**Kick-off: six-port manual injector valve for liquid chromatographs**

Our chromatograph customers need a hand-operated valve to put a measured liquid sample into the stream between pump and column. We expect to build 3,000 a year.

**Use**
- The sample comes from a syringe with a square-ended 22 gauge needle, 0.72 x 51 mm, entered from the front.
- Each injection is 20 µL, within 10 %. No more than 0.1 µL may be stranded beside the needle.
- A clockwise turn injects. Pump flow must never be cut off during the turn.
- Liquids are water, methanol and acetonitrile, pH 3 to 8, at up to 34 MPa.
- Duty is 40 injections a day. Wearing parts should last a year and be replaceable from behind, with the valve still on its panel.

**Handling**
- At most 30 N at the end of the handle, which stays within 55 mm of the axis.
- The end positions must survive a 150 N shove there.

**Fit**
- Two M4 panel screws from the front, 27 mm apart across the axis, at 157 and 337 degrees clockwise from the top.
- Behind the panel: 40 mm diameter and 125 mm depth, waste tubes included.
- Pump and column arrive in 1/16 inch tube with standard 10-32 UNF coned fittings.
- Waste outlets within 3 mm of the needle opening's height, so that nothing siphons.
- Any leak must drip out underneath, where it is seen.
- Mass up to 500 g.

**Cost**
Works cost should stay under 200 euros.

**Means**
We have CNC milling and turning, grinding, lapping, sheet-metal work, tube bending, brazing and clean assembly. Regular suppliers cover castings, mouldings, technical ceramics, springs, heat treatment, plating, electronics, bar and plastic stock, and catalogue parts.

The designer's answer:

## What the brief fixes

The valve must join six lines: pump, column, two loop ends and two wastes. Two demands pull against each other. Sealing 34 MPa needs a hard press on the sealing face, but that press makes friction, and the hand has only 30 N at 55 mm, or 1.65 N m. The sealing face must therefore be small.

The needle sets the length. Its tip has to reach the sealing face, so everything between the front opening and that face must fit within 51 mm.

## A small face with room for six fittings

Six 0.5 mm holes stand 60° apart on a 4.6 mm circle in a hard, fixed face. A plastic rotor seal turns 60° against it. Two curved grooves in the seal join neighbouring holes, and the needle's way passes through the seal itself.

| Choice | Taken | Weighed against it | Why that loses |
|---|---|---|---|
| Ports | tilted 35°, meeting at the small circle | parallel to the axis | 10-32 threads with 1 mm walls need a 5.8 mm port radius and a 13.8 mm land. At 54 MPa that is 8.1 kN and about 7.4 N m, or 135 N at 55 mm |
| Filling | needle through the rotor to the face | fixed front port with a tube to the rear | 60 mm of 0.5 mm bore strands 12 µL |
| Face load | four disc springs, 4.3 mm high | coil spring round the shaft | five turns of 5 mm wire take 25 mm, and the needle no longer reaches |
| Rotor seal | crystalline PET-P | PEEK or polyimide | both resist more solvents, but the rod costs several times as much and the stated liquids don't need it |

At LOAD the grooves join pump to column, and one loop end to waste. The needle faces the other loop end. At INJECT the pump sweeps the loop into the column, and the needle faces the second waste. The ports are ordered so that this turn is clockwise.

## Keeping the pump running

With the grooves alone, the flow would be shut for about 22° of the turn. A seventh hole, half way between the pump and column holes, is fed from the pump by a channel behind the face. It holds the old path open until about 49°, while the loop path opens at about 41°.

## Pressing hard enough, and no harder

The sealing land is 6.8 mm across, or 36.3 mm². Two nested pairs of disc springs, each pair pressed 0.25 mm, give about 1.96 kN, which is 54 MPa. Even 34 MPa over the whole land would push back with only 1.23 kN.

Torque at a friction of 0.2 is 0.2 x 1,960 N x 2.27 mm = 0.89 N m. With an allowance for the seals I take 1.0 N m. A 46 mm handle then needs 22 N.

An M14 x 1 hollow screw sets the load through a thrust ball bearing. The 0.5 mm total squeeze is half a turn, or ten of the body's twenty dial ticks, so one tick is about 0.2 kN. Two tabs on the knob's hub turn the screw, so resetting needs no special wrench.

The load returns through the stator and three M4 screws: 653 N each, or 74 MPa on 8.78 mm².

## Sealing round a bare needle

A PTFE guide leads the needle into a steel port tube. A small spring pushes this tube against a PTFE sleeve in the rotor seal, and a coned seat closes the sleeve's nose on the needle. The tip stops on the ceramic, whose 0.5 mm hole is narrower than the needle. A 0.75 mm hole, 0.25 mm long, remains beyond the sleeve, so 0.009 µL stands round the needle.

## Stops that take a shove

A 4 mm pin in the shaft's head runs in a 60° window in the stop ring. A 150 N shove is 6.9 N m, or 630 N on the pin at 10.95 mm radius. Its bending arm outside the 9.5 mm radius head is 1.45 mm, so the stress is about 145 MPa.

## Materials and processes at 3,000 a year

The cost aim keeps 316 for the wetted steel. The larger dry steel parts are free-machining 303.

| Pieces | Material | Process and what it asks |
|---|---|---|
| Body, shaft, adjusting screw | 303 | turn, drill, mill; bores in one chucking |
| Stop ring, stator ring | 303, blackened | turn, mill, ream; rounded window corners |
| Stator | 316 | turn, drill and mill ports on an indexing fixture, lap; port mouths square to their axes |
| Nuts, ferrules | 316 | automatic lathe |
| Loop, vents, port tube | 316 tube | cut, bend; straight ends |
| Tube collar | 316 | turn, braze to port tube |
| Rotor seal, face carrier | PET-P | turn, drill, mill; lap after the holes |
| Guide, needle seal, bearing ring | PTFE | turn, mill the guide's groove; lead-ins |
| Tube spring | 304 wire | coil |
| Knob | 6061-T6, anodised | turn, mill, drill, tap |
| Lever | PA6-GF30 | injection mould; draft, hollows from both ends |

A steel knob would add about 55 g and nearly use up the mass allowance, hence aluminium.

Bought parts are the lapped alumina face, thrust bearing, disc springs, spring-energised isolation seal, dowels, screws and lever washer.

## Leaks and waste

The isolation seal keeps a face leak away from the bearing. A groove in the stator ring and a notch in the stator let it out underneath. A leak past the needle seal would be shut in by the two rings that hold the needle guide in the shaft, so a groove 1 mm wide along the guide's lower side leads it past them and out under the guide's head. The vents rise behind the valve and end level with its axis.

## Putting it together

1. Start the adjusting screw in the body.
2. Press the pins into the shaft, add springs and bearing, and insert it from the rear.
3. Add the stop ring, whose window slides over the pin, then port tube, bearing ring and isolation seal.
4. Fit the rotor seal with its needle seal, then the stator ring.
5. Pin the ceramic face and carrier to the stator and fit them with three screws.
6. Push in the guide with its groove toward the shaft's centre, slide on the handle, set the load with its tabs, then lock it on the shaft's flats.
7. Fit the vents, then the loop, which is bent open by hand to enter its ports.

## Check against the brief

| Target | Verdict |
|---|---|
| 34 MPa | To be tested. Mean contact is 54 MPa; I estimate 38 MPa at the worst place, beside the needle hole, and about 35 MPa there after 1,000 hours of creep |
| 20 µL ± 10 % | To be checked. Tube 14.8, passages 3.8 and the seal's groove 1.6 (3.2 mm² x 0.5 mm, filled on the waste side and turned to the pump) give 20.2 µL; a bore 0.025 mm under size gives 18.8, and one as much over size gives 21.8, where 18 to 22 is allowed. The loop's crown is nearly flat for this: rising at 30° instead of 10°, it would make the loop 1.5 mm longer and give 22.1 at the larger bore. That leaves 0.2 µL for passages and groove cut over size, whose spread must still be checked |
| 0.1 µL stranded | Met: 0.009 µL |
| Needle | Met: 49.5 mm of its 51 mm enters |
| Flow never cut | Met by geometry: the paths overlap by about 7.5°. In mid-overlap each opening is only 0.15 mm wide, so the pressure pulse is to be tested |
| Clockwise to inject | Met: INJECT lies 60° clockwise of LOAD, seen from the knob |
| Liquids | Met at room temperature by handbook resistance: 316, alumina, PET-P and PTFE all stand water, methanol and acetonitrile at pH 3 to 8; chlorinated solvents are excluded |
| One-year life | To be tested over 14,600 injections (40 x 365), or 29,200 turns; PET-P will wear sooner than polyimide |
| Service from behind | Met for the seals: three screws release the stator. The needle guide, which the needle wears too, comes out at the front: does the buyer accept that, as the valve stays on its panel? |
| 30 N at the handle | To be tested: 22 N at a friction of 0.2, about 30 N at 0.28 |
| Handle within 55 mm | Met: 46 mm |
| 150 N shove | To be tested: the pin sees 145 MPa by calculation, but the hold of the set screws on the flats and of the lever's screw is unproven |
| Panel screws, 10-32 ports | Met: two M4 holes at 13.5 mm radius, so 27 mm apart, at 157° and 337°; six 10-32 UNF ports with 40° cones |
| 40 mm diameter, 125 mm depth | Met: 36 mm and 110 mm |
| Outlets within 3 mm | Met as drawn: 2.3 mm at LOAD, 1.2 mm at INJECT. That leaves 0.7 mm for the bends and for the vents turning with their nuts, so the height has to be gauged at fitting |
| Leak drips underneath | Met for the sealing faces: groove and notch are at the bottom. To be tested for the needle seal: the guide's groove leaves 0.4 mm open past the rings (1.5 mm bore radius less 1.1 mm to its floor) and lets a leak out at the front, to drip from the knob's lower edge; whether any creeps back along the shaft has to be tested |
| 500 g | Met: under 450 g |
| 200 euros | Not costed: part prices and shop times at 3,000 a year must be added up before release. Served by PET-P, 303 for dry parts and catalogue parts |

Three weak spots stay open. The plastics creep: I estimate 1.85 kN left after 1,000 hours, which one tick restores. The loss over a year's 8,760 hours has still to be worked out, and the buyer has still to be asked whether the load may be reset from the front. The needle seal grips by only 0.02 mm and relies on its spring and cone, so it holds syringe pressure and no more. Its press fit is also finer than a drilled seat repeats, though the port tube shuts a loose one in. Before release the seat's spread must be measured and the seal's diameter set to suit.

design.py (build123d, millimetres) builds the pieces and their assembly, and ends with product, the parts list, where each made piece names the folder of its shop programs. Its other words: bodies: what moves as one, the first standing still; joins: how the copies of a body hold; joints: a tree, each at 0 in the pose drawn; holds_by: the pair that keeps a setting, or hand, or load; stops: copies that meet at the end of a range; order: each copy with the way it comes from, and how far; show: about six seconds of the product at work; stands: false if it is held, hung or bolted down; mounted: what a wall, door or bench holds; comes_out: pulls right out; prop: only held or worked on; part_of: the larger machine; in_place: wound, tied or threaded where it sits; yearly: how many are made in a year; spec: the ratings, loads, sizes and flows of such a product.

FILE: design.py
"""Six-port manual HPLC injector valve, standing at LOAD with a syringe in its needle port."""
from math import cos, radians, sin, tan

from build123d import *


# In the valve's own frame z runs from the knob's face to the rear, and angles count from the top, clockwise as seen from the knob.
AXIS_HEIGHT = 23.6
BODY_D, EDGE = 36, 0.3
R = BODY_D / 2
SLIP, PRESS = 0.04, 0.05  # off a shaft that slides; interference where one piece is plastic
GRIP = 0.02  # interference of a dowel in its reamed hole, and of the thin needle seal
CORE, REAM_ROOM = {3: 2.5, 4: 3.3}, 0.6  # tapping drills, and room under a pressed pin

# Handle
KNOB_L, KNOB_EDGE = 12, 0.6
RECESS_D, RECESS_L = 20, 7
HUB_D, HUB_L = 19, 7
TAB_W, TAB_H = 4, 1.5
SET_Z, SET_L, HUB_HOLES = 15.5, 5, (90, 180, 270)
LEVER_AT, LEVER_L, LEVER_D = 245, 28, 15.5
LEVER_TIP_D, LEVER_TIP_R, LEVER_SHOULDER, LEVER_BAND = 9.5, 0.8, 2, 2
LEVER_CORE, LEVER_WELL = (7.2, 6), (7.2, 7.5)  # drafted hollows at root and tip
LEVER_SEAT, LEVER_WEB, LEVER_THREAD, LEVER_DRILL = 19.5, 3, 5.8, 6.6  # for its M3 screw
LEVER_SINK, LEVER_WASHER_T = 3.2, 0.5
SOCKET_D, SOCKET_W, SOCKET_DEPTH = 9.5, 2, 2.5  # a ring groove in the knob's rim takes the lever's spigot
SPIGOT_D, SPIGOT_L = SOCKET_D - 0.1, SOCKET_DEPTH - 0.2

# Housing: body, stop ring, stator ring and stator nest by lips and spigots
BODY_Z, BODY_L, STOP_L, RING_L = 23.5, 18.5, 8, 19
STOP_Z = BODY_Z + BODY_L
RING_Z = STOP_Z + STOP_L
STATOR_Z = RING_Z + RING_L
LIP_D, LIP_L, SEAM = 33, 1.5, 0.2
BOSS_D, BOSS_H, BODY_WALL = 18, 1, 5.5
BODY_BORE, STOP_BORE, RING_BORE = 20.2, 20, 18
LEAD_IN_D, LEAD_IN_L = 18.9, 1  # eases the isolation seal's lip into the stator ring
DRAIN_AT, DRAIN_W, DRAIN_DEPTH = 180, 2, 1  # a face leak drips out by a groove in the stator ring and a notch in the stator's lip
BOLT_R = 13.5
PANEL_AT, PANEL_THREAD, PANEL_DRILL, PANEL_SINK = (157, 337), 5, 6.1, 5  # M4, for the instrument's panel
BOLT_AT, BOLT_HOLE = (90, 210, 330), 4.5  # M4 stator screws
BOLT_L, BOLT_THREAD, BOLT_DRILL, BOLT_SINK = 35, 7, 8.1, 4.4
DOWEL_D, DOWEL_OUT, DOWEL_HOLE, DOWEL_DEPTH = 3, 3, 3.1, 3.5
STOP_DOWEL_L, RING_DOWEL_L = 14, 8
TICKS, TICK_R, TICK_L, TICK_DEPTH = 20, 10.2, 1.2, 0.2  # the adjusting screw's dial

# Shaft and stops
SHAFT_Z, SHAFT_D, STEM_L = 13, 9, 30
HEAD_D, HEAD_L, NECK_D, NECK_L = 19, 6.5, 14, 7
SHAFT_L = STEM_L + HEAD_L + NECK_L
HEAD_Z = SHAFT_Z + STEM_L
FLATS, FLAT_AT, FLAT_L = HUB_HOLES[1:], 3.8, 7
TRAVEL, WINDOW_R, WINDOW_CORNER = 60, 14.5, 2.2
STOP_PIN_AT, STOP_PIN_D, STOP_PIN_L, STOP_PIN_TIP = 120, 4, 10, 12.5
STOP_PIN_DEPTH = HEAD_D / 2 - STOP_PIN_TIP + STOP_PIN_L + REAM_ROOM
BEARING_RING_L, ISOLATION_L = 3.7, 3  # shorter than the neck, so the face load passes them by

# Face load: two nested pairs of disc springs give 2 kN, which is 54 MPa on each of the three sealing lands, and 46 at a groove's lip
WASHER_D, WASHER_BORE, WASHER_T = 18, 9.2, 1  # DIN 2093 A18
WASHER_FREE_CONE, WASHER_SQUEEZE = 0.4, 0.25
WASHER_CONE = WASHER_FREE_CONE - WASHER_SQUEEZE
PAIR_H = 2 * WASHER_T + WASHER_CONE
BEARING_D, BEARING_L, RACE_T, BALL_D = 20, 7, 2, 3.5  # F9-20M
BEARING_Z = HEAD_Z - 2 * PAIR_H - BEARING_L
ADJUST_D, ADJUST_PITCH, ADJUST_L, ADJUST_EDGE = 14, 1, 10.5, 0.6  # greased; 6.5 turns carry the load at 10 MPa
ADJUST_BORE = 9.2  # clear of the stem, so the rotor seal can settle flat on the stator face
SLOT_W = TAB_W + 0.4

# Rotor seal and stator face
PORT_R, PASSAGE_D = 2.3, 0.5
PORTS = {n: (n - 4) % 6 * TRAVEL for n in range(1, 7)}  # anticlockwise from the rear: 1 and 4 loop, 2 pump, 3 column, 5 and 6 vents
GROOVES = (PORTS[2], PORTS[6])  # where they start: at LOAD they join 2 to 3 and 6 to 1
GROOVE_W, GROOVE_DEPTH = 1, 0.5  # as wide as the smallest cutter
BYPASS_AT, BYPASS_W = PORTS[2] + TRAVEL / 2, 0.6  # make-before-break hole and its channel
ROTOR_D, ROTOR_L = 17, 4
NOTCH_AT, NOTCH_D = 180, 2  # marks the side opposite the needle hole
FACE_D, FACE_L, LAND_D, LAND_H, LAND_FOOT_D = 15.5, 4, 6.8, 0.3, 8.4
CARRIER_D, RIM_L, POCKET_D = 17.8, 2.5, FACE_D - 0.1  # its rim grips the stator face
ROTOR_Z = SHAFT_Z + SHAFT_L
FACE_Z = ROTOR_Z + ROTOR_L
CARRIER_L = STATOR_Z - LIP_L - FACE_Z - FACE_L
PIN_D, PIN_L, PIN_HOLE = 2, 6, 2.05
SEAL_PIN_R, SEAL_PINS = 5, (45, 135, 225, 315)
SEAL_PIN_IN, SEAL_PIN_DEPTH = 3, 3.3  # blind in the seal too, as no reamer under 2 gives a tight hole
FACE_PIN_R, FACE_PIN_DEPTH, FACE_PINS = 5.5, 2, (30, 150, 210)  # uneven, so the face fits one way only
CARRIER_PIN_HOLE = 5 / 64 * IN  # a light press fit, which doesn't craze the carrier

# Needle port, for a square-ended 22 gauge x 2 inch needle
NEEDLE_D, NEEDLE_BORE, NEEDLE_L, NEEDLE_ROOT = 0.72, 0.42, 51, 4
BARREL_D, BARREL_L = 8, 46
TUBE_D, TUBE_HOLE, TUBE_WALL = 1.59, 1.65, 0.5  # 1/16 inch tube, and a hole that takes it at its largest
PORT_TUBE_BORE, PORT_TUBE_MOUTH = 0.79, 1.15
WAY_D, WAY_END_D, WAY_FRONT, WAY_REAR = 2, 3, 13, 16  # the shaft's off-centre bore
GUIDE_Z, GUIDE_L, GUIDE_HEAD_D, GUIDE_HEAD_L = 11, 13, 4, 1.8  # pushed in to tighten the needle seal, the head meets the shaft after 0.2
GUIDE_BORE, GUIDE_SOCKET, GUIDE_MOUTH, FUNNEL_D, FUNNEL = 0.8, 5, 2.3, 2.4, 60
GUIDE_ROOT_D, GUIDE_RINGS, GUIDE_RING_L = 2.8, (3, 6), 1.5  # two rings hold it, both ahead of the socket, in which the tube slides
GUIDE_DRAIN, GUIDE_DRAIN_W, GUIDE_DRAIN_R = (1, 8.2), 1, 1.1  # a groove lets a needle seal's leak past both rings and out under the head
SLEEVE_L, SLEEVE_BORE, SLEEVE_MOUTH = 2.5, 0.7, 1  # the needle seal; its seat is a tube hole, and so centres the port tube too
SEAT_CONE, SEAT_MOUTH = 118, 2.1  # the seat's floor wedges the seal's nose on the needle
TIP_HOLE, TIP_HOLE_L = 0.75, 0.25  # beyond the seal, 9 nanolitres stand round the needle
SPRING_D, SPRING_WIRE, SPRING_COILS = 2.8, 0.5, 6
SPRING_L, SPRING_FREE = 8, 9.2  # 9 N; with the stator off, it leaves the rotor seal 1.8 deep on its pins
COLLAR_D, COLLAR_L = 2.8, 7
PORT_TUBE_Z = GUIDE_Z + GUIDE_L - GUIDE_SOCKET
SLEEVE_Z = FACE_Z - TIP_HOLE_L - SLEEVE_L
SPRING_Z = ROTOR_Z - WAY_REAR
PORT_TUBE_L = SLEEVE_Z - PORT_TUBE_Z
GUIDE_RING_D, SLEEVE_D = WAY_END_D + PRESS, TUBE_HOLE + GRIP

# Stator, with standard 10-32 UNF ports for 1/16 inch tube: 40 degree cone, 0.090 inch pilot; lengths count from the tube's seat
FLANGE_L, STATOR_L, NOSE_D = 5, 13, 25.5
BOLT_SEAT_D, BOLT_SEAT_Z, BOLT_HEAD_H = 7.4, 2.5, 2.8  # low, sunk heads: the screws are free before these reach a tube nut
PORT_TILT, PORT_Z, PORT_DEPTH, PILOT_L, CONE = 35, 1.2, 12, 2.3, 40
UNF_D, UNF_PITCH, UNF_CORE, UNF_DEPTH = 4.83, 0.794, 4, 5.25
FERRULE_CONE = 34  # more slender than the port, so its nose is swaged on the tube first
FERRULE_D, FERRULE_NOSE_D, FERRULE_L = 3.7, 2, 5.2
NUT_AF, NUT_HEAD_L, NUT_SHANK_L, NUT_BORE, NUT_EDGE = 6.35, 2.8, 5.8, 1.7, 0.5  # short, to back right out on the loop's legs
TAPER = 2 * tan(radians(CONE / 2))
CONE_END = PILOT_L + (UNF_CORE - TUBE_HOLE) / TAPER
FERRULE_AT = PILOT_L + (FERRULE_NOSE_D - TUBE_HOLE) / TAPER
FERRULE_CONE_L = (FERRULE_D - FERRULE_NOSE_D) / 2 / tan(radians(FERRULE_CONE / 2))
NUT_THREAD_L = NUT_SHANK_L - 1.5 * UNF_PITCH
NUT_CORNER = NUT_AF / 2 / cos(radians(30))

# Tubes; each runs straight until its nut is out of the thread
BEND_R = 3.2
LOOP_LEG, LOOP_BEND, LOOP_RUN = 20.7, 115, 3.2  # the nearly flat crown keeps the loop short enough for an over-size bore
LOOP_WALL = 0.55  # a nominal 20 microlitre loop, with the passages in stator and face
VENT_HOOKS, VENT_DROP = {5: (17.5, -1, 52), 6: (15.5, -8, 62)}, 85
VENT_LEG, VENT_RISE = 25, (6, 6, 30)


def polar(radius, *angles):
    return [(radius * cos(radians(a)), radius * sin(radians(a))) for a in angles]


WAY, DOWEL = [(PORT_R, 0)], [(BOLT_R, 0)]
BOLTS, PASSAGES = polar(BOLT_R, *BOLT_AT), polar(PORT_R, *PORTS.values())


def port(n):
    """The seat of port n in the stator; its z points out of the port."""
    return Rot(0, 0, PORTS[n]) * Pos(PORT_R, 0, PORT_Z) * Rot(0, PORT_TILT, 0)


def radial(angle, radius, z):
    """A place on the side of a round piece; its z points outward."""
    return Rot(0, 0, angle) * Pos(radius, 0, z) * Rot(0, 90, 0)


def turned(*outline):
    """A solid of revolution about z from its half section: (r, z), or (r, z, chamfer) at a broken corner."""
    with BuildPart() as piece:
        with BuildSketch(Plane.XZ) as section:
            Polygon(*[p[:2] for p in outline], align=None)
            for r, z, size in [p for p in outline if len(p) == 3]:
                chamfer(section.vertices().sort_by_distance((r, z))[0], size)
        revolve(axis=Axis.Z)
    return piece.part


def sleeve(outer, bore, length):
    with BuildPart() as piece:
        with BuildSketch():
            Circle(outer / 2)
            Circle(bore / 2, mode=Mode.SUBTRACT)
        extrude(amount=length)
    return piece.part


def drill(d, points, z0, z1):
    """Cuts holes along z in the piece that is being built."""
    with Locations(*[(x, y, (z0 + z1) / 2) for x, y in points]):
        Cylinder(d / 2, z1 - z0, mode=Mode.SUBTRACT)


def tap(d, places, thread, depth, sink):
    """Cuts countersunk blind tapped holes, down from each place, in the piece that is being built."""
    hole = turned((0, 0), (sink / 2, 0), (d / 2, (d - sink) / 2), (d / 2, -thread), (CORE[d] / 2, -thread), (CORE[d] / 2, -depth), (0, -depth))
    with Locations(*places):
        add(hole, mode=Mode.SUBTRACT)


def cone_depth(wide, narrow, angle):
    return (wide - narrow) / 2 / tan(radians(angle / 2))


def tube_along(path, wall=TUBE_WALL):
    with BuildPart() as tube:
        with BuildSketch(Plane(path @ 0, z_dir=path % 0)):
            Circle(TUBE_D / 2)
            Circle(TUBE_D / 2 - wall, mode=Mode.SUBTRACT)
        sweep(path=path)
    return tube.part


def make_knob():
    end = KNOB_L + HUB_L + TAB_H
    with BuildPart() as knob:
        add(turned((RECESS_D / 2, 0, KNOB_EDGE), (R, 0, KNOB_EDGE), (R, KNOB_L, KNOB_EDGE), (HUB_D / 2, KNOB_L), (HUB_D / 2, end),
                   (SHAFT_D / 2, end), (SHAFT_D / 2, KNOB_L), (RECESS_D / 2, RECESS_L)))
        with BuildSketch(Plane.XY.offset(end)):  # leaves two tabs, the wrench for the adjusting screw
            Circle(R)
            Rectangle(BODY_D, TAB_W, mode=Mode.SUBTRACT)
        extrude(amount=-TAB_H, mode=Mode.SUBTRACT)
        with Locations(*[radial(a, HUB_D / 2, SET_Z) for a in HUB_HOLES]):  # M4
            Hole(2, HUB_D / 2 - FLAT_AT)
        with Locations(radial(LEVER_AT, R - SOCKET_DEPTH, KNOB_L / 2)):
            add(sleeve(SOCKET_D, SOCKET_D - 2 * SOCKET_W, SOCKET_DEPTH + 1), mode=Mode.SUBTRACT)
        tap(3, [radial(LEVER_AT, R, KNOB_L / 2)], LEVER_THREAD, LEVER_DRILL, LEVER_SINK)
    return knob.part


def make_lever():
    flat, draft, root = KNOB_L / 2, tan(radians(1)), -1.5
    web, screw_hole, tip = LEVER_SEAT - LEVER_WEB, 3.4, (LEVER_TIP_D / 2, LEVER_L)
    with BuildPart() as lever:
        with BuildSketch(Plane.XZ) as section:
            Polygon((LEVER_CORE[0] / 2, -SPIGOT_L), (SPIGOT_D / 2, -SPIGOT_L), (SPIGOT_D / 2, root), (flat - KNOB_EDGE, root),
                    (LEVER_D / 2, LEVER_SHOULDER), (LEVER_D / 2, LEVER_SHOULDER + LEVER_BAND), tip,
                    (LEVER_WELL[1] / 2, LEVER_L), (LEVER_WELL[0] / 2, LEVER_SEAT), (screw_hole / 2, LEVER_SEAT), (screw_hole / 2, web),
                    (LEVER_CORE[1] / 2, web), align=None)
            fillet(section.vertices().sort_by_distance(tip)[0], LEVER_TIP_R)
        revolve(axis=Axis.Z)
        with BuildSketch(Plane.XZ):  # thumb flat, flush with the knob's face
            Polygon((flat, LEVER_SHOULDER), (flat - draft * (LEVER_SHOULDER - root), root), (R, root), (R, LEVER_L),
                    (flat - draft * (LEVER_L - LEVER_SHOULDER), LEVER_L), align=None)
        extrude(amount=R, both=True, mode=Mode.SUBTRACT)
        with BuildPart(mode=Mode.SUBTRACT):  # round the spigot, the saddle keeps it from turning on the knob's rim
            with Locations((0, 0, -R)):
                Cylinder(R, BODY_D, rotation=(0, 90, 0))
            Cylinder(SPIGOT_D / 2, 4 * SPIGOT_L, mode=Mode.SUBTRACT)
    return lever.part


def make_shaft():
    stem, neck, shoulder = (SHAFT_D - SLIP) / 2, (NECK_D - SLIP) / 2, STEM_L + HEAD_L
    with BuildPart() as shaft:
        add(turned((0, 0), (stem, 0, EDGE), (stem, STEM_L), (HEAD_D / 2, STEM_L), (HEAD_D / 2, shoulder, EDGE),
                   (neck, shoulder), (neck, SHAFT_L, EDGE), (0, SHAFT_L)))
        with BuildSketch():
            with Locations(*[Rot(0, 0, a) * Pos(FLAT_AT, 0) for a in FLATS]):
                Rectangle(SHAFT_D, SHAFT_D, align=(Align.MIN, Align.CENTER))
        extrude(amount=FLAT_L, mode=Mode.SUBTRACT)
        drill(WAY_D, WAY, 0, SHAFT_L)
        drill(WAY_END_D, WAY, 0, WAY_FRONT)
        drill(WAY_END_D, WAY, SHAFT_L - WAY_REAR, SHAFT_L)
        drill(PIN_D, polar(SEAL_PIN_R, *SEAL_PINS), SHAFT_L - SEAL_PIN_IN - REAM_ROOM, SHAFT_L)
        with Locations(radial(STOP_PIN_AT, HEAD_D / 2, STEM_L + HEAD_L / 2)):
            Hole((STOP_PIN_D - GRIP) / 2, STOP_PIN_DEPTH)
    return shaft.part


def make_adjusting_screw():
    with BuildPart() as screw:
        add(turned((ADJUST_BORE / 2, 0, EDGE), (ADJUST_D / 2, 0, ADJUST_EDGE), (ADJUST_D / 2, ADJUST_L, ADJUST_EDGE), (ADJUST_BORE / 2, ADJUST_L)))
        Box(BODY_D, SLOT_W, 2 * TAB_H, mode=Mode.SUBTRACT)
    return screw.part


def make_body():
    end = BODY_L + LIP_L
    with BuildPart() as body:
        add(turned((ADJUST_D / 2, -BOSS_H), (BOSS_D / 2 - BOSS_H, -BOSS_H), (BOSS_D / 2, 0), (R, 0, EDGE), (R, end, EDGE), (LIP_D / 2, end),
                   (LIP_D / 2, BODY_L), (BODY_BORE / 2, BODY_L, EDGE), (BODY_BORE / 2, BODY_WALL), (ADJUST_D / 2, BODY_WALL)))
        tap(4, [Location(p, (180, 0, 0)) for p in polar(BOLT_R, *PANEL_AT)], PANEL_THREAD, PANEL_DRILL, PANEL_SINK)
        tap(4, [(*p, BODY_L) for p in BOLTS], BOLT_THREAD, BOLT_DRILL, BOLT_SINK)
        drill(DOWEL_HOLE, DOWEL, BODY_L - DOWEL_DEPTH, BODY_L)
        with BuildSketch():
            with PolarLocations(TICK_R, TICKS):
                SlotCenterToCenter(TICK_L, 2 * TICK_DEPTH)
        extrude(amount=0.9 * TICK_DEPTH, taper=45, mode=Mode.SUBTRACT)
    return body.part


def stop_window():
    """The room that the stop pin sweeps; its two flanks are the stops."""
    ends = (STOP_PIN_AT, STOP_PIN_AT + TRAVEL)
    with BuildSketch() as window:
        with Locations(*[Rot(0, 0, a) for a in ends]):
            Rectangle(R, STOP_PIN_D, align=(Align.MIN, Align.CENTER))
        Polygon((0, 0), *polar(R, *ends), align=None)
        Circle(WINDOW_R, mode=Mode.INTERSECT)
        fillet(window.vertices().group_by(lambda v: round(Vector(v).length, 2))[-1], WINDOW_CORNER)
    return window.sketch


def make_stop_ring():
    spigot, step, end = (LIP_D - SLIP) / 2, LIP_L + SEAM, STOP_L + LIP_L
    with BuildPart() as ring:
        add(turned((STOP_BORE / 2, 0), (spigot, 0, 0.5), (spigot, step), (R, step, EDGE), (R, end, EDGE),
                   (LIP_D / 2, end), (LIP_D / 2, STOP_L), (STOP_BORE / 2, STOP_L, EDGE)))
        extrude(stop_window(), amount=STOP_L, dir=(0, 0, 1), mode=Mode.SUBTRACT)
        drill(BOLT_HOLE, BOLTS, 0, STOP_L)
        drill(DOWEL_D - GRIP, DOWEL, 0, STOP_L)
    return ring.part


def make_stator_ring():
    spigot, step = (LIP_D - SLIP) / 2, LIP_L + SEAM
    with BuildPart() as ring:
        add(turned((RING_BORE / 2, LEAD_IN_L), (LEAD_IN_D / 2, 0), (spigot, 0, 0.5), (spigot, step), (R, step, EDGE), (R, RING_L - step, EDGE),
                   (spigot, RING_L - step), (spigot, RING_L, 0.5), (RING_BORE / 2, RING_L)))
        drill(BOLT_HOLE, BOLTS, 0, RING_L)
        drill(DOWEL_HOLE, DOWEL, 0, DOWEL_DEPTH)
        drill(DOWEL_D - GRIP, DOWEL, RING_L - RING_DOWEL_L + DOWEL_OUT - REAM_ROOM, RING_L)
        with Locations(Rot(0, 0, DRAIN_AT) * Pos(R / 2, 0, RING_L)):
            Box(R, DRAIN_W, 2 * DRAIN_DEPTH, mode=Mode.SUBTRACT)
    return ring.part


def nose_z(r):
    """The stator's coned nose, which stands square to the ports."""
    return PORT_Z + (PORT_DEPTH - (r - PORT_R) * sin(radians(PORT_TILT))) / cos(radians(PORT_TILT))


NOSE_END_R = (nose_z(0) - STATOR_L) / tan(radians(PORT_TILT))

def make_stator():
    thread, out = PORT_DEPTH - UNF_DEPTH, PORT_DEPTH + 1
    socket = turned((0, 0), (TUBE_HOLE / 2, 0), (TUBE_HOLE / 2, PILOT_L), (UNF_CORE / 2, CONE_END), (UNF_CORE / 2, thread),
                    (UNF_D / 2, thread), (UNF_D / 2, out), (0, out))
    with BuildPart() as stator:
        add(turned((0, -LIP_L), (CARRIER_D / 2, -LIP_L), (CARRIER_D / 2, 0), (LIP_D / 2, 0), (LIP_D / 2, -LIP_L), (R, -LIP_L, EDGE), (R, FLANGE_L, EDGE),
                   (NOSE_D / 2, FLANGE_L), (NOSE_D / 2, nose_z(NOSE_D / 2)), (NOSE_END_R, STATOR_L), (0, STATOR_L)))
        drill(BOLT_HOLE, BOLTS, 0, FLANGE_L)
        drill(BOLT_SEAT_D, BOLTS, BOLT_SEAT_Z, STATOR_L)
        drill(DOWEL_HOLE, DOWEL, 0, DOWEL_DEPTH)
        drill(PIN_HOLE, polar(FACE_PIN_R, *FACE_PINS), -LIP_L, FACE_PIN_DEPTH - LIP_L)
        drill(PASSAGE_D, PASSAGES, -LIP_L, PORT_Z + PASSAGE_D)
        with Locations(Rot(0, 0, DRAIN_AT) * Pos(R, 0, -LIP_L)):
            Box(2 * (BODY_D - LIP_D), DRAIN_W, 2 * LIP_L, mode=Mode.SUBTRACT)
        with Locations(*map(port, PORTS)):
            add(socket, mode=Mode.SUBTRACT)
    return stator.part

def make_rotor_seal():
    floor = ROTOR_L - TIP_HOLE_L
    seat = turned((0, 0), (SEAT_MOUTH / 2, 0), (TUBE_HOLE / 2, cone_depth(SEAT_MOUTH, TUBE_HOLE, FUNNEL)),
                  (TUBE_HOLE / 2, floor - cone_depth(TUBE_HOLE, TIP_HOLE, SEAT_CONE)), (TIP_HOLE / 2, floor), (TIP_HOLE / 2, ROTOR_L), (0, ROTOR_L))
    with BuildPart() as seal:
        add(turned((0, 0), (ROTOR_D / 2, 0, EDGE), (ROTOR_D / 2, ROTOR_L, EDGE), (0, ROTOR_L)))
        with BuildSketch(Plane.XY.offset(ROTOR_L)):
            for start in GROOVES:
                SlotArc(Edge.make_circle(PORT_R, start_angle=start, end_angle=start + TRAVEL), GROOVE_W)
        extrude(amount=-GROOVE_DEPTH, mode=Mode.SUBTRACT)
        drill(PIN_HOLE, polar(SEAL_PIN_R, *SEAL_PINS), 0, SEAL_PIN_DEPTH)
        drill(NOTCH_D, polar(ROTOR_D / 2, NOTCH_AT), 0, ROTOR_L)
        with Locations(*WAY):
            add(seat, mode=Mode.SUBTRACT)
    return seal.part


def make_face_carrier():
    """Holds the stator face in its rim, and is the gasket between that and the stator."""
    pocket, rim, back = POCKET_D / 2, CARRIER_D / 2, CARRIER_L - LAND_H
    with BuildPart() as carrier:
        add(turned((0, 0), (pocket, 0), (pocket, -RIM_L, EDGE), (rim, -RIM_L), (rim, back), (LAND_FOOT_D / 2, back), (LAND_D / 2, CARRIER_L), (0, CARRIER_L)))
        drill(PASSAGE_D, PASSAGES, 0, CARRIER_L)
        drill(CARRIER_PIN_HOLE, polar(FACE_PIN_R, *FACE_PINS), 0, CARRIER_L)
    return carrier.part


def make_bearing_ring():
    rim = RING_BORE / 2 - SLIP
    return turned((NECK_D / 2, 0, EDGE), (rim, 0, EDGE), (rim, BEARING_RING_L), (NECK_D / 2, BEARING_RING_L))


def make_needle_guide():
    root, floor = GUIDE_ROOT_D / 2, GUIDE_L - GUIDE_SOCKET
    with BuildPart() as guide:
        add(turned((FUNNEL_D / 2, 0), (GUIDE_HEAD_D / 2, 0), (GUIDE_HEAD_D / 2, GUIDE_HEAD_L), (root, GUIDE_HEAD_L), (root, GUIDE_L),
                   (GUIDE_MOUTH / 2, GUIDE_L), (TUBE_HOLE / 2, GUIDE_L - cone_depth(GUIDE_MOUTH, TUBE_HOLE, FUNNEL)), (TUBE_HOLE / 2, floor),
                   (GUIDE_BORE / 2, floor), (GUIDE_BORE / 2, cone_depth(FUNNEL_D, GUIDE_BORE, FUNNEL))))
        with Locations(*[(0, 0, z) for z in GUIDE_RINGS]):
            add(turned((root, 0), (GUIDE_RING_D / 2, 0), (GUIDE_RING_D / 2, GUIDE_RING_L - EDGE), (root, GUIDE_RING_L)))
        with BuildSketch(Plane(radial(180, GUIDE_DRAIN_R, sum(GUIDE_DRAIN) / 2))):  # on the side toward the shaft's centre, which is the lower one
            SlotOverall(GUIDE_DRAIN[1] - GUIDE_DRAIN[0], GUIDE_DRAIN_W)
        extrude(amount=GUIDE_HEAD_D / 2, mode=Mode.SUBTRACT)
    return guide.part


def make_port_tube():
    return turned((PORT_TUBE_MOUTH / 2, 0), (TUBE_D / 2, 0), (TUBE_D / 2, PORT_TUBE_L), (PORT_TUBE_BORE / 2, PORT_TUBE_L),
                  (PORT_TUBE_BORE / 2, cone_depth(PORT_TUBE_MOUTH, PORT_TUBE_BORE, FUNNEL)))


def make_tube_collar():
    return sleeve(COLLAR_D, TUBE_HOLE, COLLAR_L)


def make_tube_spring():
    return sleeve(SPRING_D, SPRING_D - 2 * SPRING_WIRE, SPRING_L)


def make_needle_seal():
    return turned((SLEEVE_MOUTH / 2, 0), (SLEEVE_D / 2, 0), (SLEEVE_D / 2, SLEEVE_L - cone_depth(SLEEVE_D, SLEEVE_BORE, SEAT_CONE)),
                  (SLEEVE_BORE / 2, SLEEVE_L), (SLEEVE_BORE / 2, cone_depth(SLEEVE_MOUTH, SLEEVE_BORE, FUNNEL)))


def make_ferrule():
    return turned((TUBE_HOLE / 2, 0), (FERRULE_NOSE_D / 2, 0), (FERRULE_D / 2, FERRULE_CONE_L), (FERRULE_D / 2, FERRULE_L), (TUBE_HOLE / 2, FERRULE_L))


def make_tube_nut():
    end = NUT_SHANK_L + NUT_HEAD_L
    with BuildPart() as nut:
        add(turned((NUT_BORE / 2, 0), (UNF_D / 2, 0, NUT_EDGE), (UNF_D / 2, NUT_SHANK_L), (NUT_CORNER, NUT_SHANK_L),
                   (NUT_CORNER, end, NUT_EDGE), (NUT_BORE / 2, end)))
        with BuildSketch():
            RegularPolygon(NUT_CORNER, 6)
        extrude(amount=end, mode=Mode.INTERSECT)
    return nut.part


def loop_path():
    """From the seat of port 4 to that of port 1, in the stator's frame."""
    heading = (sin(radians(PORT_TILT)), cos(radians(PORT_TILT)))
    with BuildLine() as path:
        leg = PolarLine((PORT_R, PORT_Z), LOOP_LEG, direction=heading)
        bend = JernArc(leg @ 1, heading, BEND_R, LOOP_BEND)
        run = PolarLine(bend @ 1, LOOP_RUN, direction=bend % 1)
        mirror(about=Plane.YZ)
        TangentArc(run @ 1, (-(run @ 1).X, (run @ 1).Y), tangent=run % 1)
    return Plane.XZ * path.wire()


def vent_corners(n):
    """The corners of the vent from port n, in the stator's frame: out of the nut, up to the hook, and down to the needle port's level."""
    seat, knee = port(n).position, (port(n) * Pos(0, 0, VENT_LEG)).position
    hook = Vector(VENT_HOOKS[n])
    outlet = Vector(0, hook.Y, hook.Z + hook.X / tan(radians(VENT_DROP)))
    rise = [] if n == 5 else [Vector(VENT_RISE)]
    return [seat, knee, *rise, hook, outlet]


def vent_path(n):
    with BuildLine() as path:
        FilletPolyline(*vent_corners(n), radius=BEND_R)
    return path.wire()


def make_sample_loop():
    return tube_along(loop_path(), LOOP_WALL)


def make_upper_vent():
    return tube_along(vent_path(5))


def make_lower_vent():
    return tube_along(vent_path(6))


# Bought parts
def make_stator_face():
    """Pressed and fired alumina, with a lapped land on each side."""
    land, foot, rim, back = LAND_D / 2, LAND_FOOT_D / 2, FACE_D / 2, FACE_L - LAND_H
    with BuildPart() as face:
        add(turned((0, 0), (land, 0), (foot, LAND_H), (rim, LAND_H, EDGE), (rim, back, EDGE), (foot, back), (land, FACE_L), (0, FACE_L)))
        drill(PASSAGE_D, PASSAGES + polar(PORT_R, BYPASS_AT), 0, FACE_L)
        drill(PIN_HOLE, polar(FACE_PIN_R, *FACE_PINS), FACE_L - FACE_PIN_DEPTH, FACE_L)
        with BuildSketch(Plane.XY.offset(FACE_L)):  # feeds the make-before-break hole from the pump's port
            SlotArc(Edge.make_circle(PORT_R, start_angle=PORTS[2], end_angle=BYPASS_AT), BYPASS_W)
        extrude(amount=-GROOVE_DEPTH, mode=Mode.SUBTRACT)
    return face.part


def make_screw(d, length, head_d, head_h, key):
    with BuildPart() as screw:
        add(turned((0, -length), (d / 2, -length, d / 8), (d / 2, 0), (head_d / 2, 0), (head_d / 2, head_h, d / 10), (0, head_h)))
        with BuildSketch(Plane.XY.offset(head_h)):
            RegularPolygon(key / 2, 6, major_radius=False)
        extrude(amount=-0.55 * head_h, mode=Mode.SUBTRACT)
    return screw.part


def make_set_screw():
    with BuildPart() as screw:
        add(turned((0, -SET_L), (2, -SET_L, 0.45), (2, 0), (0, 0)))
        with BuildSketch():
            RegularPolygon(1, 6, major_radius=False)
        extrude(amount=-2, mode=Mode.SUBTRACT)
    return screw.part


def make_dowel(d, length):
    return turned((0, 0), (d / 2, 0, d / 10), (d / 2, length, d / 10), (0, length))


def make_spring_washer():
    return turned((WASHER_D / 2, 0), (WASHER_D / 2, WASHER_T), (WASHER_BORE / 2, WASHER_T + WASHER_CONE), (WASHER_BORE / 2, WASHER_CONE))


def make_bearing_cage():
    """The thrust bearing's housing washer and its balls."""
    with BuildPart() as cage:
        add(sleeve(BEARING_D, SHAFT_D + 0.2, RACE_T))
        with Locations((0, 0, BEARING_L / 2)):
            Torus((SHAFT_D + BEARING_D) / 4, BALL_D / 2)
    return cage.part


def make_bearing_race():
    with BuildPart() as race:
        add(sleeve(BEARING_D - 0.2, SHAFT_D, RACE_T))
        with Locations((0, 0, RACE_T - BEARING_L / 2)):
            Torus((SHAFT_D + BEARING_D) / 4, BALL_D / 2, mode=Mode.SUBTRACT)
    return race.part


def make_isolation_seal():
    inner, outer, lip = (NECK_D - SLIP) / 2 - 0.02, RING_BORE / 2 + 0.02, 0.5
    return turned((inner, 0), (outer, 0), (outer, ISOLATION_L), (outer - lip, ISOLATION_L), (outer - lip, 1),
                  (inner + lip, 1), (inner + lip, ISOLATION_L), (inner, ISOLATION_L))


def make_syringe_barrel():
    with BuildPart() as barrel:
        add(sleeve(BARREL_D, NEEDLE_D, BARREL_L))
        rims = barrel.edges().filter_by(GeomType.CIRCLE).group_by(SortBy.RADIUS)[-1].sort_by(Axis.Z)
        fillet(rims[-1], 2)
        fillet(rims[0], 0.5)
    return barrel.part


def make_syringe_needle():
    return sleeve(NEEDLE_D, NEEDLE_BORE, NEEDLE_ROOT + NEEDLE_L)


VALVE = Plane((0, 0, AXIS_HEIGHT), x_dir=(0, 0, 1), z_dir=(1, 0, 0)).location


def at(z, radius=0, angle=0):
    return VALVE * Pos(*polar(radius, angle)[0], z)


def in_port(n, along):
    return at(STATOR_Z) * port(n) * Pos(0, 0, along)


if __name__ == "__main__":
    washer, nut, ferrule, set_screw = make_spring_washer(), make_tube_nut(), make_ferrule(), make_set_screw()
    stator_screw, pin = make_screw(4, BOLT_L, 7, BOLT_HEAD_H, 3), make_dowel(PIN_D, PIN_L)
    handle = VALVE * radial(LEVER_AT, R, KNOB_L / 2)
    assembly = Compound(children=[
        at(BODY_Z) * make_body(),  # Body-1
        at(BEARING_Z - ADJUST_L) * make_adjusting_screw(),  # Adjusting screw-1
        at(STOP_Z) * make_stop_ring(),  # Stop ring-1
        at(STOP_Z - DOWEL_OUT, BOLT_R) * make_dowel(DOWEL_D, STOP_DOWEL_L),  # Body pin-1
        at(RING_Z) * make_stator_ring(),  # Stator ring-1
        at(STATOR_Z + DOWEL_OUT - RING_DOWEL_L, BOLT_R) * make_dowel(DOWEL_D, RING_DOWEL_L),  # Stator pin-1
        at(FACE_Z) * make_stator_face(),  # Stator face-1
        at(FACE_Z + FACE_L) * make_face_carrier(),  # Face carrier-1
        *[at(FACE_Z + FACE_L + (CARRIER_L - PIN_L) / 2, FACE_PIN_R, a) * pin for a in FACE_PINS],  # Face pin
        at(STATOR_Z) * make_stator(),  # Stator-1
        *[at(STATOR_Z + BOLT_SEAT_Z, BOLT_R, a) * stator_screw for a in BOLT_AT],  # Stator screw
        # The fittings in ports 2 and 3 wait for the instrument's pump and column tubes
        *[in_port(n, FERRULE_AT) * ferrule for n in PORTS],  # Ferrule
        *[in_port(n, FERRULE_AT + FERRULE_L) * nut for n in PORTS],  # Tube nut
        at(STATOR_Z) * make_sample_loop(),  # Sample loop-1
        at(STATOR_Z) * make_upper_vent(),  # Upper vent-1
        at(STATOR_Z) * make_lower_vent(),  # Lower vent-1
        at(BEARING_Z) * make_bearing_cage(),  # Thrust bearing-1
        at(BEARING_Z + BEARING_L - RACE_T) * make_bearing_race(),  # Thrust race-1
        *[at(HEAD_Z - 2 * PAIR_H + k * WASHER_T) * washer for k in (0, 1)],  # Spring washer
        *[at(HEAD_Z - k * WASHER_T) * Rot(180, 0, 0) * washer for k in (1, 0)],  # Spring washer
        at(SHAFT_Z) * make_shaft(),  # Shaft-1
        VALVE * radial(STOP_PIN_AT, STOP_PIN_TIP - STOP_PIN_L, HEAD_Z + HEAD_L / 2) * make_dowel(STOP_PIN_D, STOP_PIN_L),  # Stop pin-1
        *[at(ROTOR_Z - SEAL_PIN_IN, SEAL_PIN_R, a) * pin for a in SEAL_PINS],  # Seal pin
        at(ROTOR_Z - NECK_L) * make_bearing_ring(),  # Bearing ring-1
        at(ROTOR_Z - NECK_L + BEARING_RING_L) * make_isolation_seal(),  # Isolation seal-1
        at(ROTOR_Z) * make_rotor_seal(),  # Rotor seal-1
        at(SLEEVE_Z, PORT_R) * make_needle_seal(),  # Needle seal-1
        at(PORT_TUBE_Z, PORT_R) * make_port_tube(),  # Port tube-1
        at(SPRING_Z + SPRING_L, PORT_R) * make_tube_collar(),  # Tube collar-1
        at(SPRING_Z, PORT_R) * make_tube_spring(),  # Tube spring-1
        at(GUIDE_Z, PORT_R) * make_needle_guide(),  # Needle guide-1
        at(0) * make_knob(),  # Knob-1
        *[VALVE * radial(a, FLAT_AT + SET_L, SET_Z) * set_screw for a in FLATS],  # Set screw
        handle * make_lever(),  # Lever-1
        handle * Pos(0, 0, LEVER_SEAT) * sleeve(7, 3.2, LEVER_WASHER_T),  # Lever washer-1
        handle * Pos(0, 0, LEVER_SEAT + LEVER_WASHER_T) * make_screw(3, 25, 5.5, 3, 2.5),  # Lever screw-1
        at(FACE_Z - NEEDLE_L - BARREL_L, PORT_R) * make_syringe_barrel(),  # Syringe barrel-1
        at(FACE_Z - NEEDLE_L - NEEDLE_ROOT, PORT_R) * make_syringe_needle(),  # Syringe needle-1
    ])


FRONT, REAR = (-1, 0, 0), (1, 0, 0)


def copies(name, count):
    return [f"{name}-{k + 1}" for k in range(count)]


def made(folder, material, finish, **more):
    return {"folder": folder, "material": material, "finish": finish, **more}


def standard(name, **more):
    return {"bought": name, "material": "stainless steel 304", "finish": BRIGHT, **more}


def thread(male, d, pitch, start, end):
    return {"male": male, "d": d, "pitch": pitch, "from": list(start), "to": list(end)}


def put(*names, way=REAR, travel=60):
    return {"put": list(names), "from": list(way), "travel": travel}


def outward(place):
    return list(Plane(place).z_dir)


def mouth(n):
    return list(in_port(n, PILOT_L / 2).position)


def fittings(n):
    """Nut and ferrule are slid over the end of the tube for port n."""
    return [put(f"{name}-{n}", way=-Plane(in_port(n, 0)).z_dir, travel=LOOP_LEG) for name in ("Tube nut", "Ferrule")]


STEEL, WETTED = "stainless steel 303", "stainless steel 316"
BRIGHT, DARK = "stainless steel", "dark grey blackened steel"
SYRINGE = "microlitre syringe, 22 gauge x 51 square-ended needle"
CERAMIC = f"lapped 99.7% alumina stator face for six-port injectors, {FACE_D}x{FACE_L}"
BEARING = "stainless thrust ball bearing F9-20M 9x20x7"
DISC_SPRING = f"disc spring DIN 2093 A18 18x9.2x1, free height {WASHER_T + WASHER_FREE_CONE}"
WASHERS, RATED_BAR = copies("Spring washer", 4), 340

product = {
    "name": "Manual HPLC injector valve",
    "yearly": 3000,
    "pieces": {
        "Body": made("body", STEEL, BRIGHT, threads=[thread(False, ADJUST_D, ADJUST_PITCH, (0, 0, -BOSS_H), (0, 0, BODY_WALL))]),
        "Adjusting screw": made("adjusting_screw", STEEL, BRIGHT, threads=[thread(True, ADJUST_D, ADJUST_PITCH, (0, 0, 0), (0, 0, ADJUST_L))]),
        "Stop ring": made("stop_ring", STEEL, DARK),
        "Stator ring": made("stator_ring", STEEL, DARK),
        "Face carrier": made("face_carrier", "PET", "#c9bfa8 plastic"),
        "Stator": made("stator", WETTED, BRIGHT, threads=[
            thread(False, UNF_D, UNF_PITCH, *[(port(n) * Pos(0, 0, PORT_DEPTH - s)).position for s in (0, UNF_DEPTH)]) for n in PORTS]),
        "Ferrule": made("ferrule", WETTED, BRIGHT),
        "Tube nut": made("tube_nut", WETTED, BRIGHT, threads=[thread(True, UNF_D, UNF_PITCH, (0, 0, 0), (0, 0, NUT_THREAD_L))]),
        "Sample loop": made("sample_loop", WETTED, BRIGHT, flexible=True),  # soft tube that is bent by hand rather than sprung
        "Upper vent": made("upper_vent", WETTED, BRIGHT),
        "Lower vent": made("lower_vent", WETTED, BRIGHT),
        "Shaft": made("shaft", STEEL, BRIGHT),
        "Bearing ring": made("bearing_ring", "PTFE", "white plastic"),
        "Rotor seal": made("rotor_seal", "PET", "#4a4440 plastic"),
        "Needle seal": made("needle_seal", "PTFE", "white plastic"),
        "Port tube": made("port_tube", WETTED, BRIGHT),
        "Tube collar": made("tube_collar", WETTED, BRIGHT),
        "Tube spring": made("tube_spring", "stainless steel 304", BRIGHT),
        "Needle guide": made("needle_guide", "PTFE", "white plastic"),
        "Knob": made("knob", "aluminium 6061-T6", "dark grey anodised"),
        "Lever": made("lever", "PA6-GF30", "#58595d plastic"),
        "Body pin": standard("ISO2338 3x14"),
        "Stator pin": standard("ISO2338 3x8"),

        "Stop pin": standard("ISO2338 4x10"),
        "Face pin": standard("ISO2338 2x6"),
        "Seal pin": standard("ISO2338 2x6"),
        "Stator screw": standard(f"low-head socket screw DIN 6912 M4x{BOLT_L}", grams=4, threads=[thread(True, 4, 0.7, (0, 0, -BOLT_L), (0, 0, 14 - BOLT_L))]),
        "Lever screw": standard("ISO4762 M3x25"),  # with a locking patch
        "Lever washer": standard("ISO7089 M3"),
        "Set screw": standard("ISO4026 M4x5"),  # with a locking patch
        "Stator face": {"bought": CERAMIC, "material": "alumina ceramic", "finish": "white ceramic", "grams": 2.5},
        "Thrust bearing": {"bought": BEARING, "material": "stainless steel 420", "finish": BRIGHT, "grams": 7},
        "Thrust race": {"bought": BEARING, "material": "stainless steel 420", "finish": BRIGHT, "grams": 4},
        "Spring washer": {"bought": DISC_SPRING, "material": "stainless spring steel 301", "finish": BRIGHT, "grams": 1.5},
        "Isolation seal": {"bought": "spring-energised PTFE lip seal 14x18x3", "material": "PTFE", "finish": "white plastic", "grams": 0.5},
        "Syringe barrel": {"bought": SYRINGE, "material": "glass", "finish": "clear", "grams": 6, "prop": True},
        "Syringe needle": {"bought": SYRINGE, "material": "stainless steel 304", "finish": BRIGHT, "grams": 0.1, "prop": True},
    },
    "bodies": {
        "housing": ["Body-1"],
        # Bearing ring and isolation seal float on the neck, and may stay with the stator ring instead
        "rotor": ["Shaft-1", "Stop pin-1", *copies("Seal pin", 4), "Thrust race-1", *WASHERS, "Bearing ring-1", "Isolation seal-1",
                  "Rotor seal-1", "Needle seal-1", "Port tube-1", "Tube collar-1", "Tube spring-1", "Needle guide-1",
                  "Knob-1", *copies("Set screw", 2), "Lever-1", "Lever washer-1", "Lever screw-1"],
        "adjuster": ["Adjusting screw-1"],
        "syringe": ["Syringe barrel-1", "Syringe needle-1"],
    },
    "joins": [
        ["Body pin-1", "Stop ring-1", "press"], ["Stator pin-1", "Stator ring-1", "press"], ["Stop pin-1", "Shaft-1", "press"],
        *[[name, "Shaft-1", "press"] for name in copies("Seal pin", 4)],  # only a light drive fit, and shut in between blind holes
        *[[name, "Face carrier-1", "press"] for name in ("Stator face-1", *copies("Face pin", 3))],
        ["Needle guide-1", "Shaft-1", "press"],  # a firm push moves it inward to tighten a worn needle seal
        ["Needle seal-1", "Rotor seal-1", "press"],  # then sized on a 0.7 pin
        ["Tube collar-1", "Port tube-1", "solder"],  # silver-brazed in a jig, which leaves the needle's bore as drawn
        # Each ferrule is swaged on its tube when its nut is first tightened; it is drawn as turned
        ["Ferrule-1", "Sample loop-1", "crimp"], ["Ferrule-4", "Sample loop-1", "crimp"],
        ["Ferrule-5", "Upper vent-1", "crimp"], ["Ferrule-6", "Lower vent-1", "crimp"],
    ],

    "joints": [
        # LOAD is 0; INJECT lies clockwise as seen from the knob
        {"name": "inject", "type": "hinge", "on": "housing", "moves": "rotor", "at": list(at(HEAD_Z).position), "axis": REAR, "range": [0, TRAVEL],
         "holds_by": ["Rotor seal-1", "Stator face-1"]},
        # From the 34 MPa setting to where the disc springs are free; it also tightens 100 degrees more, until they are flat
        # To turn it, the knob is slackened and slid 2 along the shaft, so that its tabs enter the slots; that slide is no joint here
        {"name": "slacken", "type": "screw", "on": "housing", "moves": "adjuster", "at": list(at(BODY_Z).position), "axis": FRONT,
         "pitch": ADJUST_PITCH, "range": [0, 360 * 2 * WASHER_SQUEEZE / ADJUST_PITCH], "holds_by": ["Adjusting screw-1", "Body-1"]},
        {"name": "withdraw", "type": "slide", "on": "rotor", "moves": "syringe", "at": list(at(GUIDE_Z, PORT_R).position), "axis": FRONT,
         "range": [0, NEEDLE_L], "comes_out": True},
    ],
    "stops": [
        *[{"joint": "inject", "at": a, "between": ["Stop pin-1", "Stop ring-1"]} for a in (0, TRAVEL)],
        {"joint": "withdraw", "at": 0, "between": ["Syringe needle-1", "Stator face-1"]},
    ],
    "order": [
        put("Body-1"),
        put("Adjusting screw-1", way=FRONT),  # left half a turn slack until the stator screws are tight
        {"group": "shaft", "steps": [
            put("Shaft-1"), put("Stop pin-1", way=outward(VALVE * radial(STOP_PIN_AT, R, 0))), put(*copies("Seal pin", 4)),
            *[put(name, way=FRONT) for name in reversed(WASHERS)], put("Thrust bearing-1", "Thrust race-1", way=FRONT)]},
        put("@shaft"),
        {"group": "stop ring", "steps": [put("Stop ring-1"), put("Body pin-1")]},
        put("@stop ring"),
        {"group": "port tube", "steps": [put("Port tube-1"), put("Tube collar-1"), put("Tube spring-1", way=FRONT)]},
        put("@port tube"),
        put("Bearing ring-1"),
        put("Isolation seal-1"),
        {"group": "rotor seal", "steps": [put("Rotor seal-1"), put("Needle seal-1", way=FRONT)]},
        put("@rotor seal"),
        {"group": "stator ring", "steps": [put("Stator ring-1"), put("Stator pin-1")]},
        put("@stator ring"),
        {"group": "stator", "steps": [put("Face carrier-1"), put(*copies("Face pin", 3)), put("Stator face-1", way=FRONT), put("Stator-1")]},
        put("@stator"),
        put(*copies("Stator screw", 3)),
        put("Needle guide-1", way=FRONT),
        {"group": "handle", "steps": [put("Knob-1"), *[put(name, way=outward(VALVE * radial(LEVER_AT, R, 0))) for name in ("Lever-1", "Lever washer-1", "Lever screw-1")]]},
        put("@handle", way=FRONT),
        *[put(name, way=outward(VALVE * radial(a, R, 0))) for name, a in zip(copies("Set screw", 2), FLATS)],
        *[put(f"{name}-{n}", way=outward(in_port(n, 0))) for n in (1, 2, 3, 4) for name in ("Ferrule", "Tube nut")],
        {"group": "lower vent", "steps": [put("Lower vent-1"), *fittings(6)]},
        put("@lower vent", way=outward(in_port(6, 0))),
        {"group": "upper vent", "steps": [put("Upper vent-1"), *fittings(5)]},
        put("@upper vent", way=outward(in_port(5, 0))),
        # The loop carries its nuts and ferrules, and is bent open by hand to enter both ports
        {"put": ["Sample loop-1"], "in_place": "threaded"},
        put("Syringe barrel-1", "Syringe needle-1", way=FRONT),
    ],
    "show": [
        {"move": {"inject": TRAVEL}, "seconds": 1},
        {"move": {"withdraw": NEEDLE_L}, "seconds": 1.5},
        {"move": {"inject": 0}, "seconds": 1.5},
        {"move": {"withdraw": 0}, "seconds": 2},
    ],
    "spec": {
        "grams": 450,
        "mates": [["Body-1", "M4"], ["Stator-1", "10-32"]],
        "work": [{"drive": "inject", "by": "hand", "out": "inject", "travel": TRAVEL, "newtons": 1000}],  # N mm at a friction of 0.2, 22 N at the lever's tip
        "loads": [{"in": "Sample loop-1", "bar": RATED_BAR}, {"in": "Stator-1", "bar": RATED_BAR}, {"joint": "inject", "newtons": 150},
                  {"on": "Stator-1", "newtons": 2100, "way": REAR, "at": list(at(STATOR_Z).position)}],
        "flows": [
            {"of": "water", "bar": RATED_BAR, "in": mouth(2), "out": mouth(3), "open": {"inject": 0}, "bore": 0.4},
            {"of": "water", "bar": RATED_BAR, "in": mouth(2), "out": mouth(3), "open": {"inject": TRAVEL / 2}, "bore": 0.4},
            {"of": "water", "bar": RATED_BAR, "in": mouth(2), "out": mouth(1), "open": {"inject": TRAVEL}, "shut": {"inject": 0}, "bore": 0.4},
            {"of": "water", "bar": RATED_BAR, "in": mouth(4), "out": mouth(3), "open": {"inject": TRAVEL}, "shut": {"inject": 0}, "bore": 0.4},
            {"of": "water", "bar": 1, "in": list(at(FACE_Z - 1, PORT_R).position), "out": mouth(6), "open": {"inject": 0}, "shut": {"inject": TRAVEL}, "bore": 0.4},
        ],
    },
    "stands": False,
    "mounted": ["Body-1"],
    "part_of": "liquid chromatograph",
}
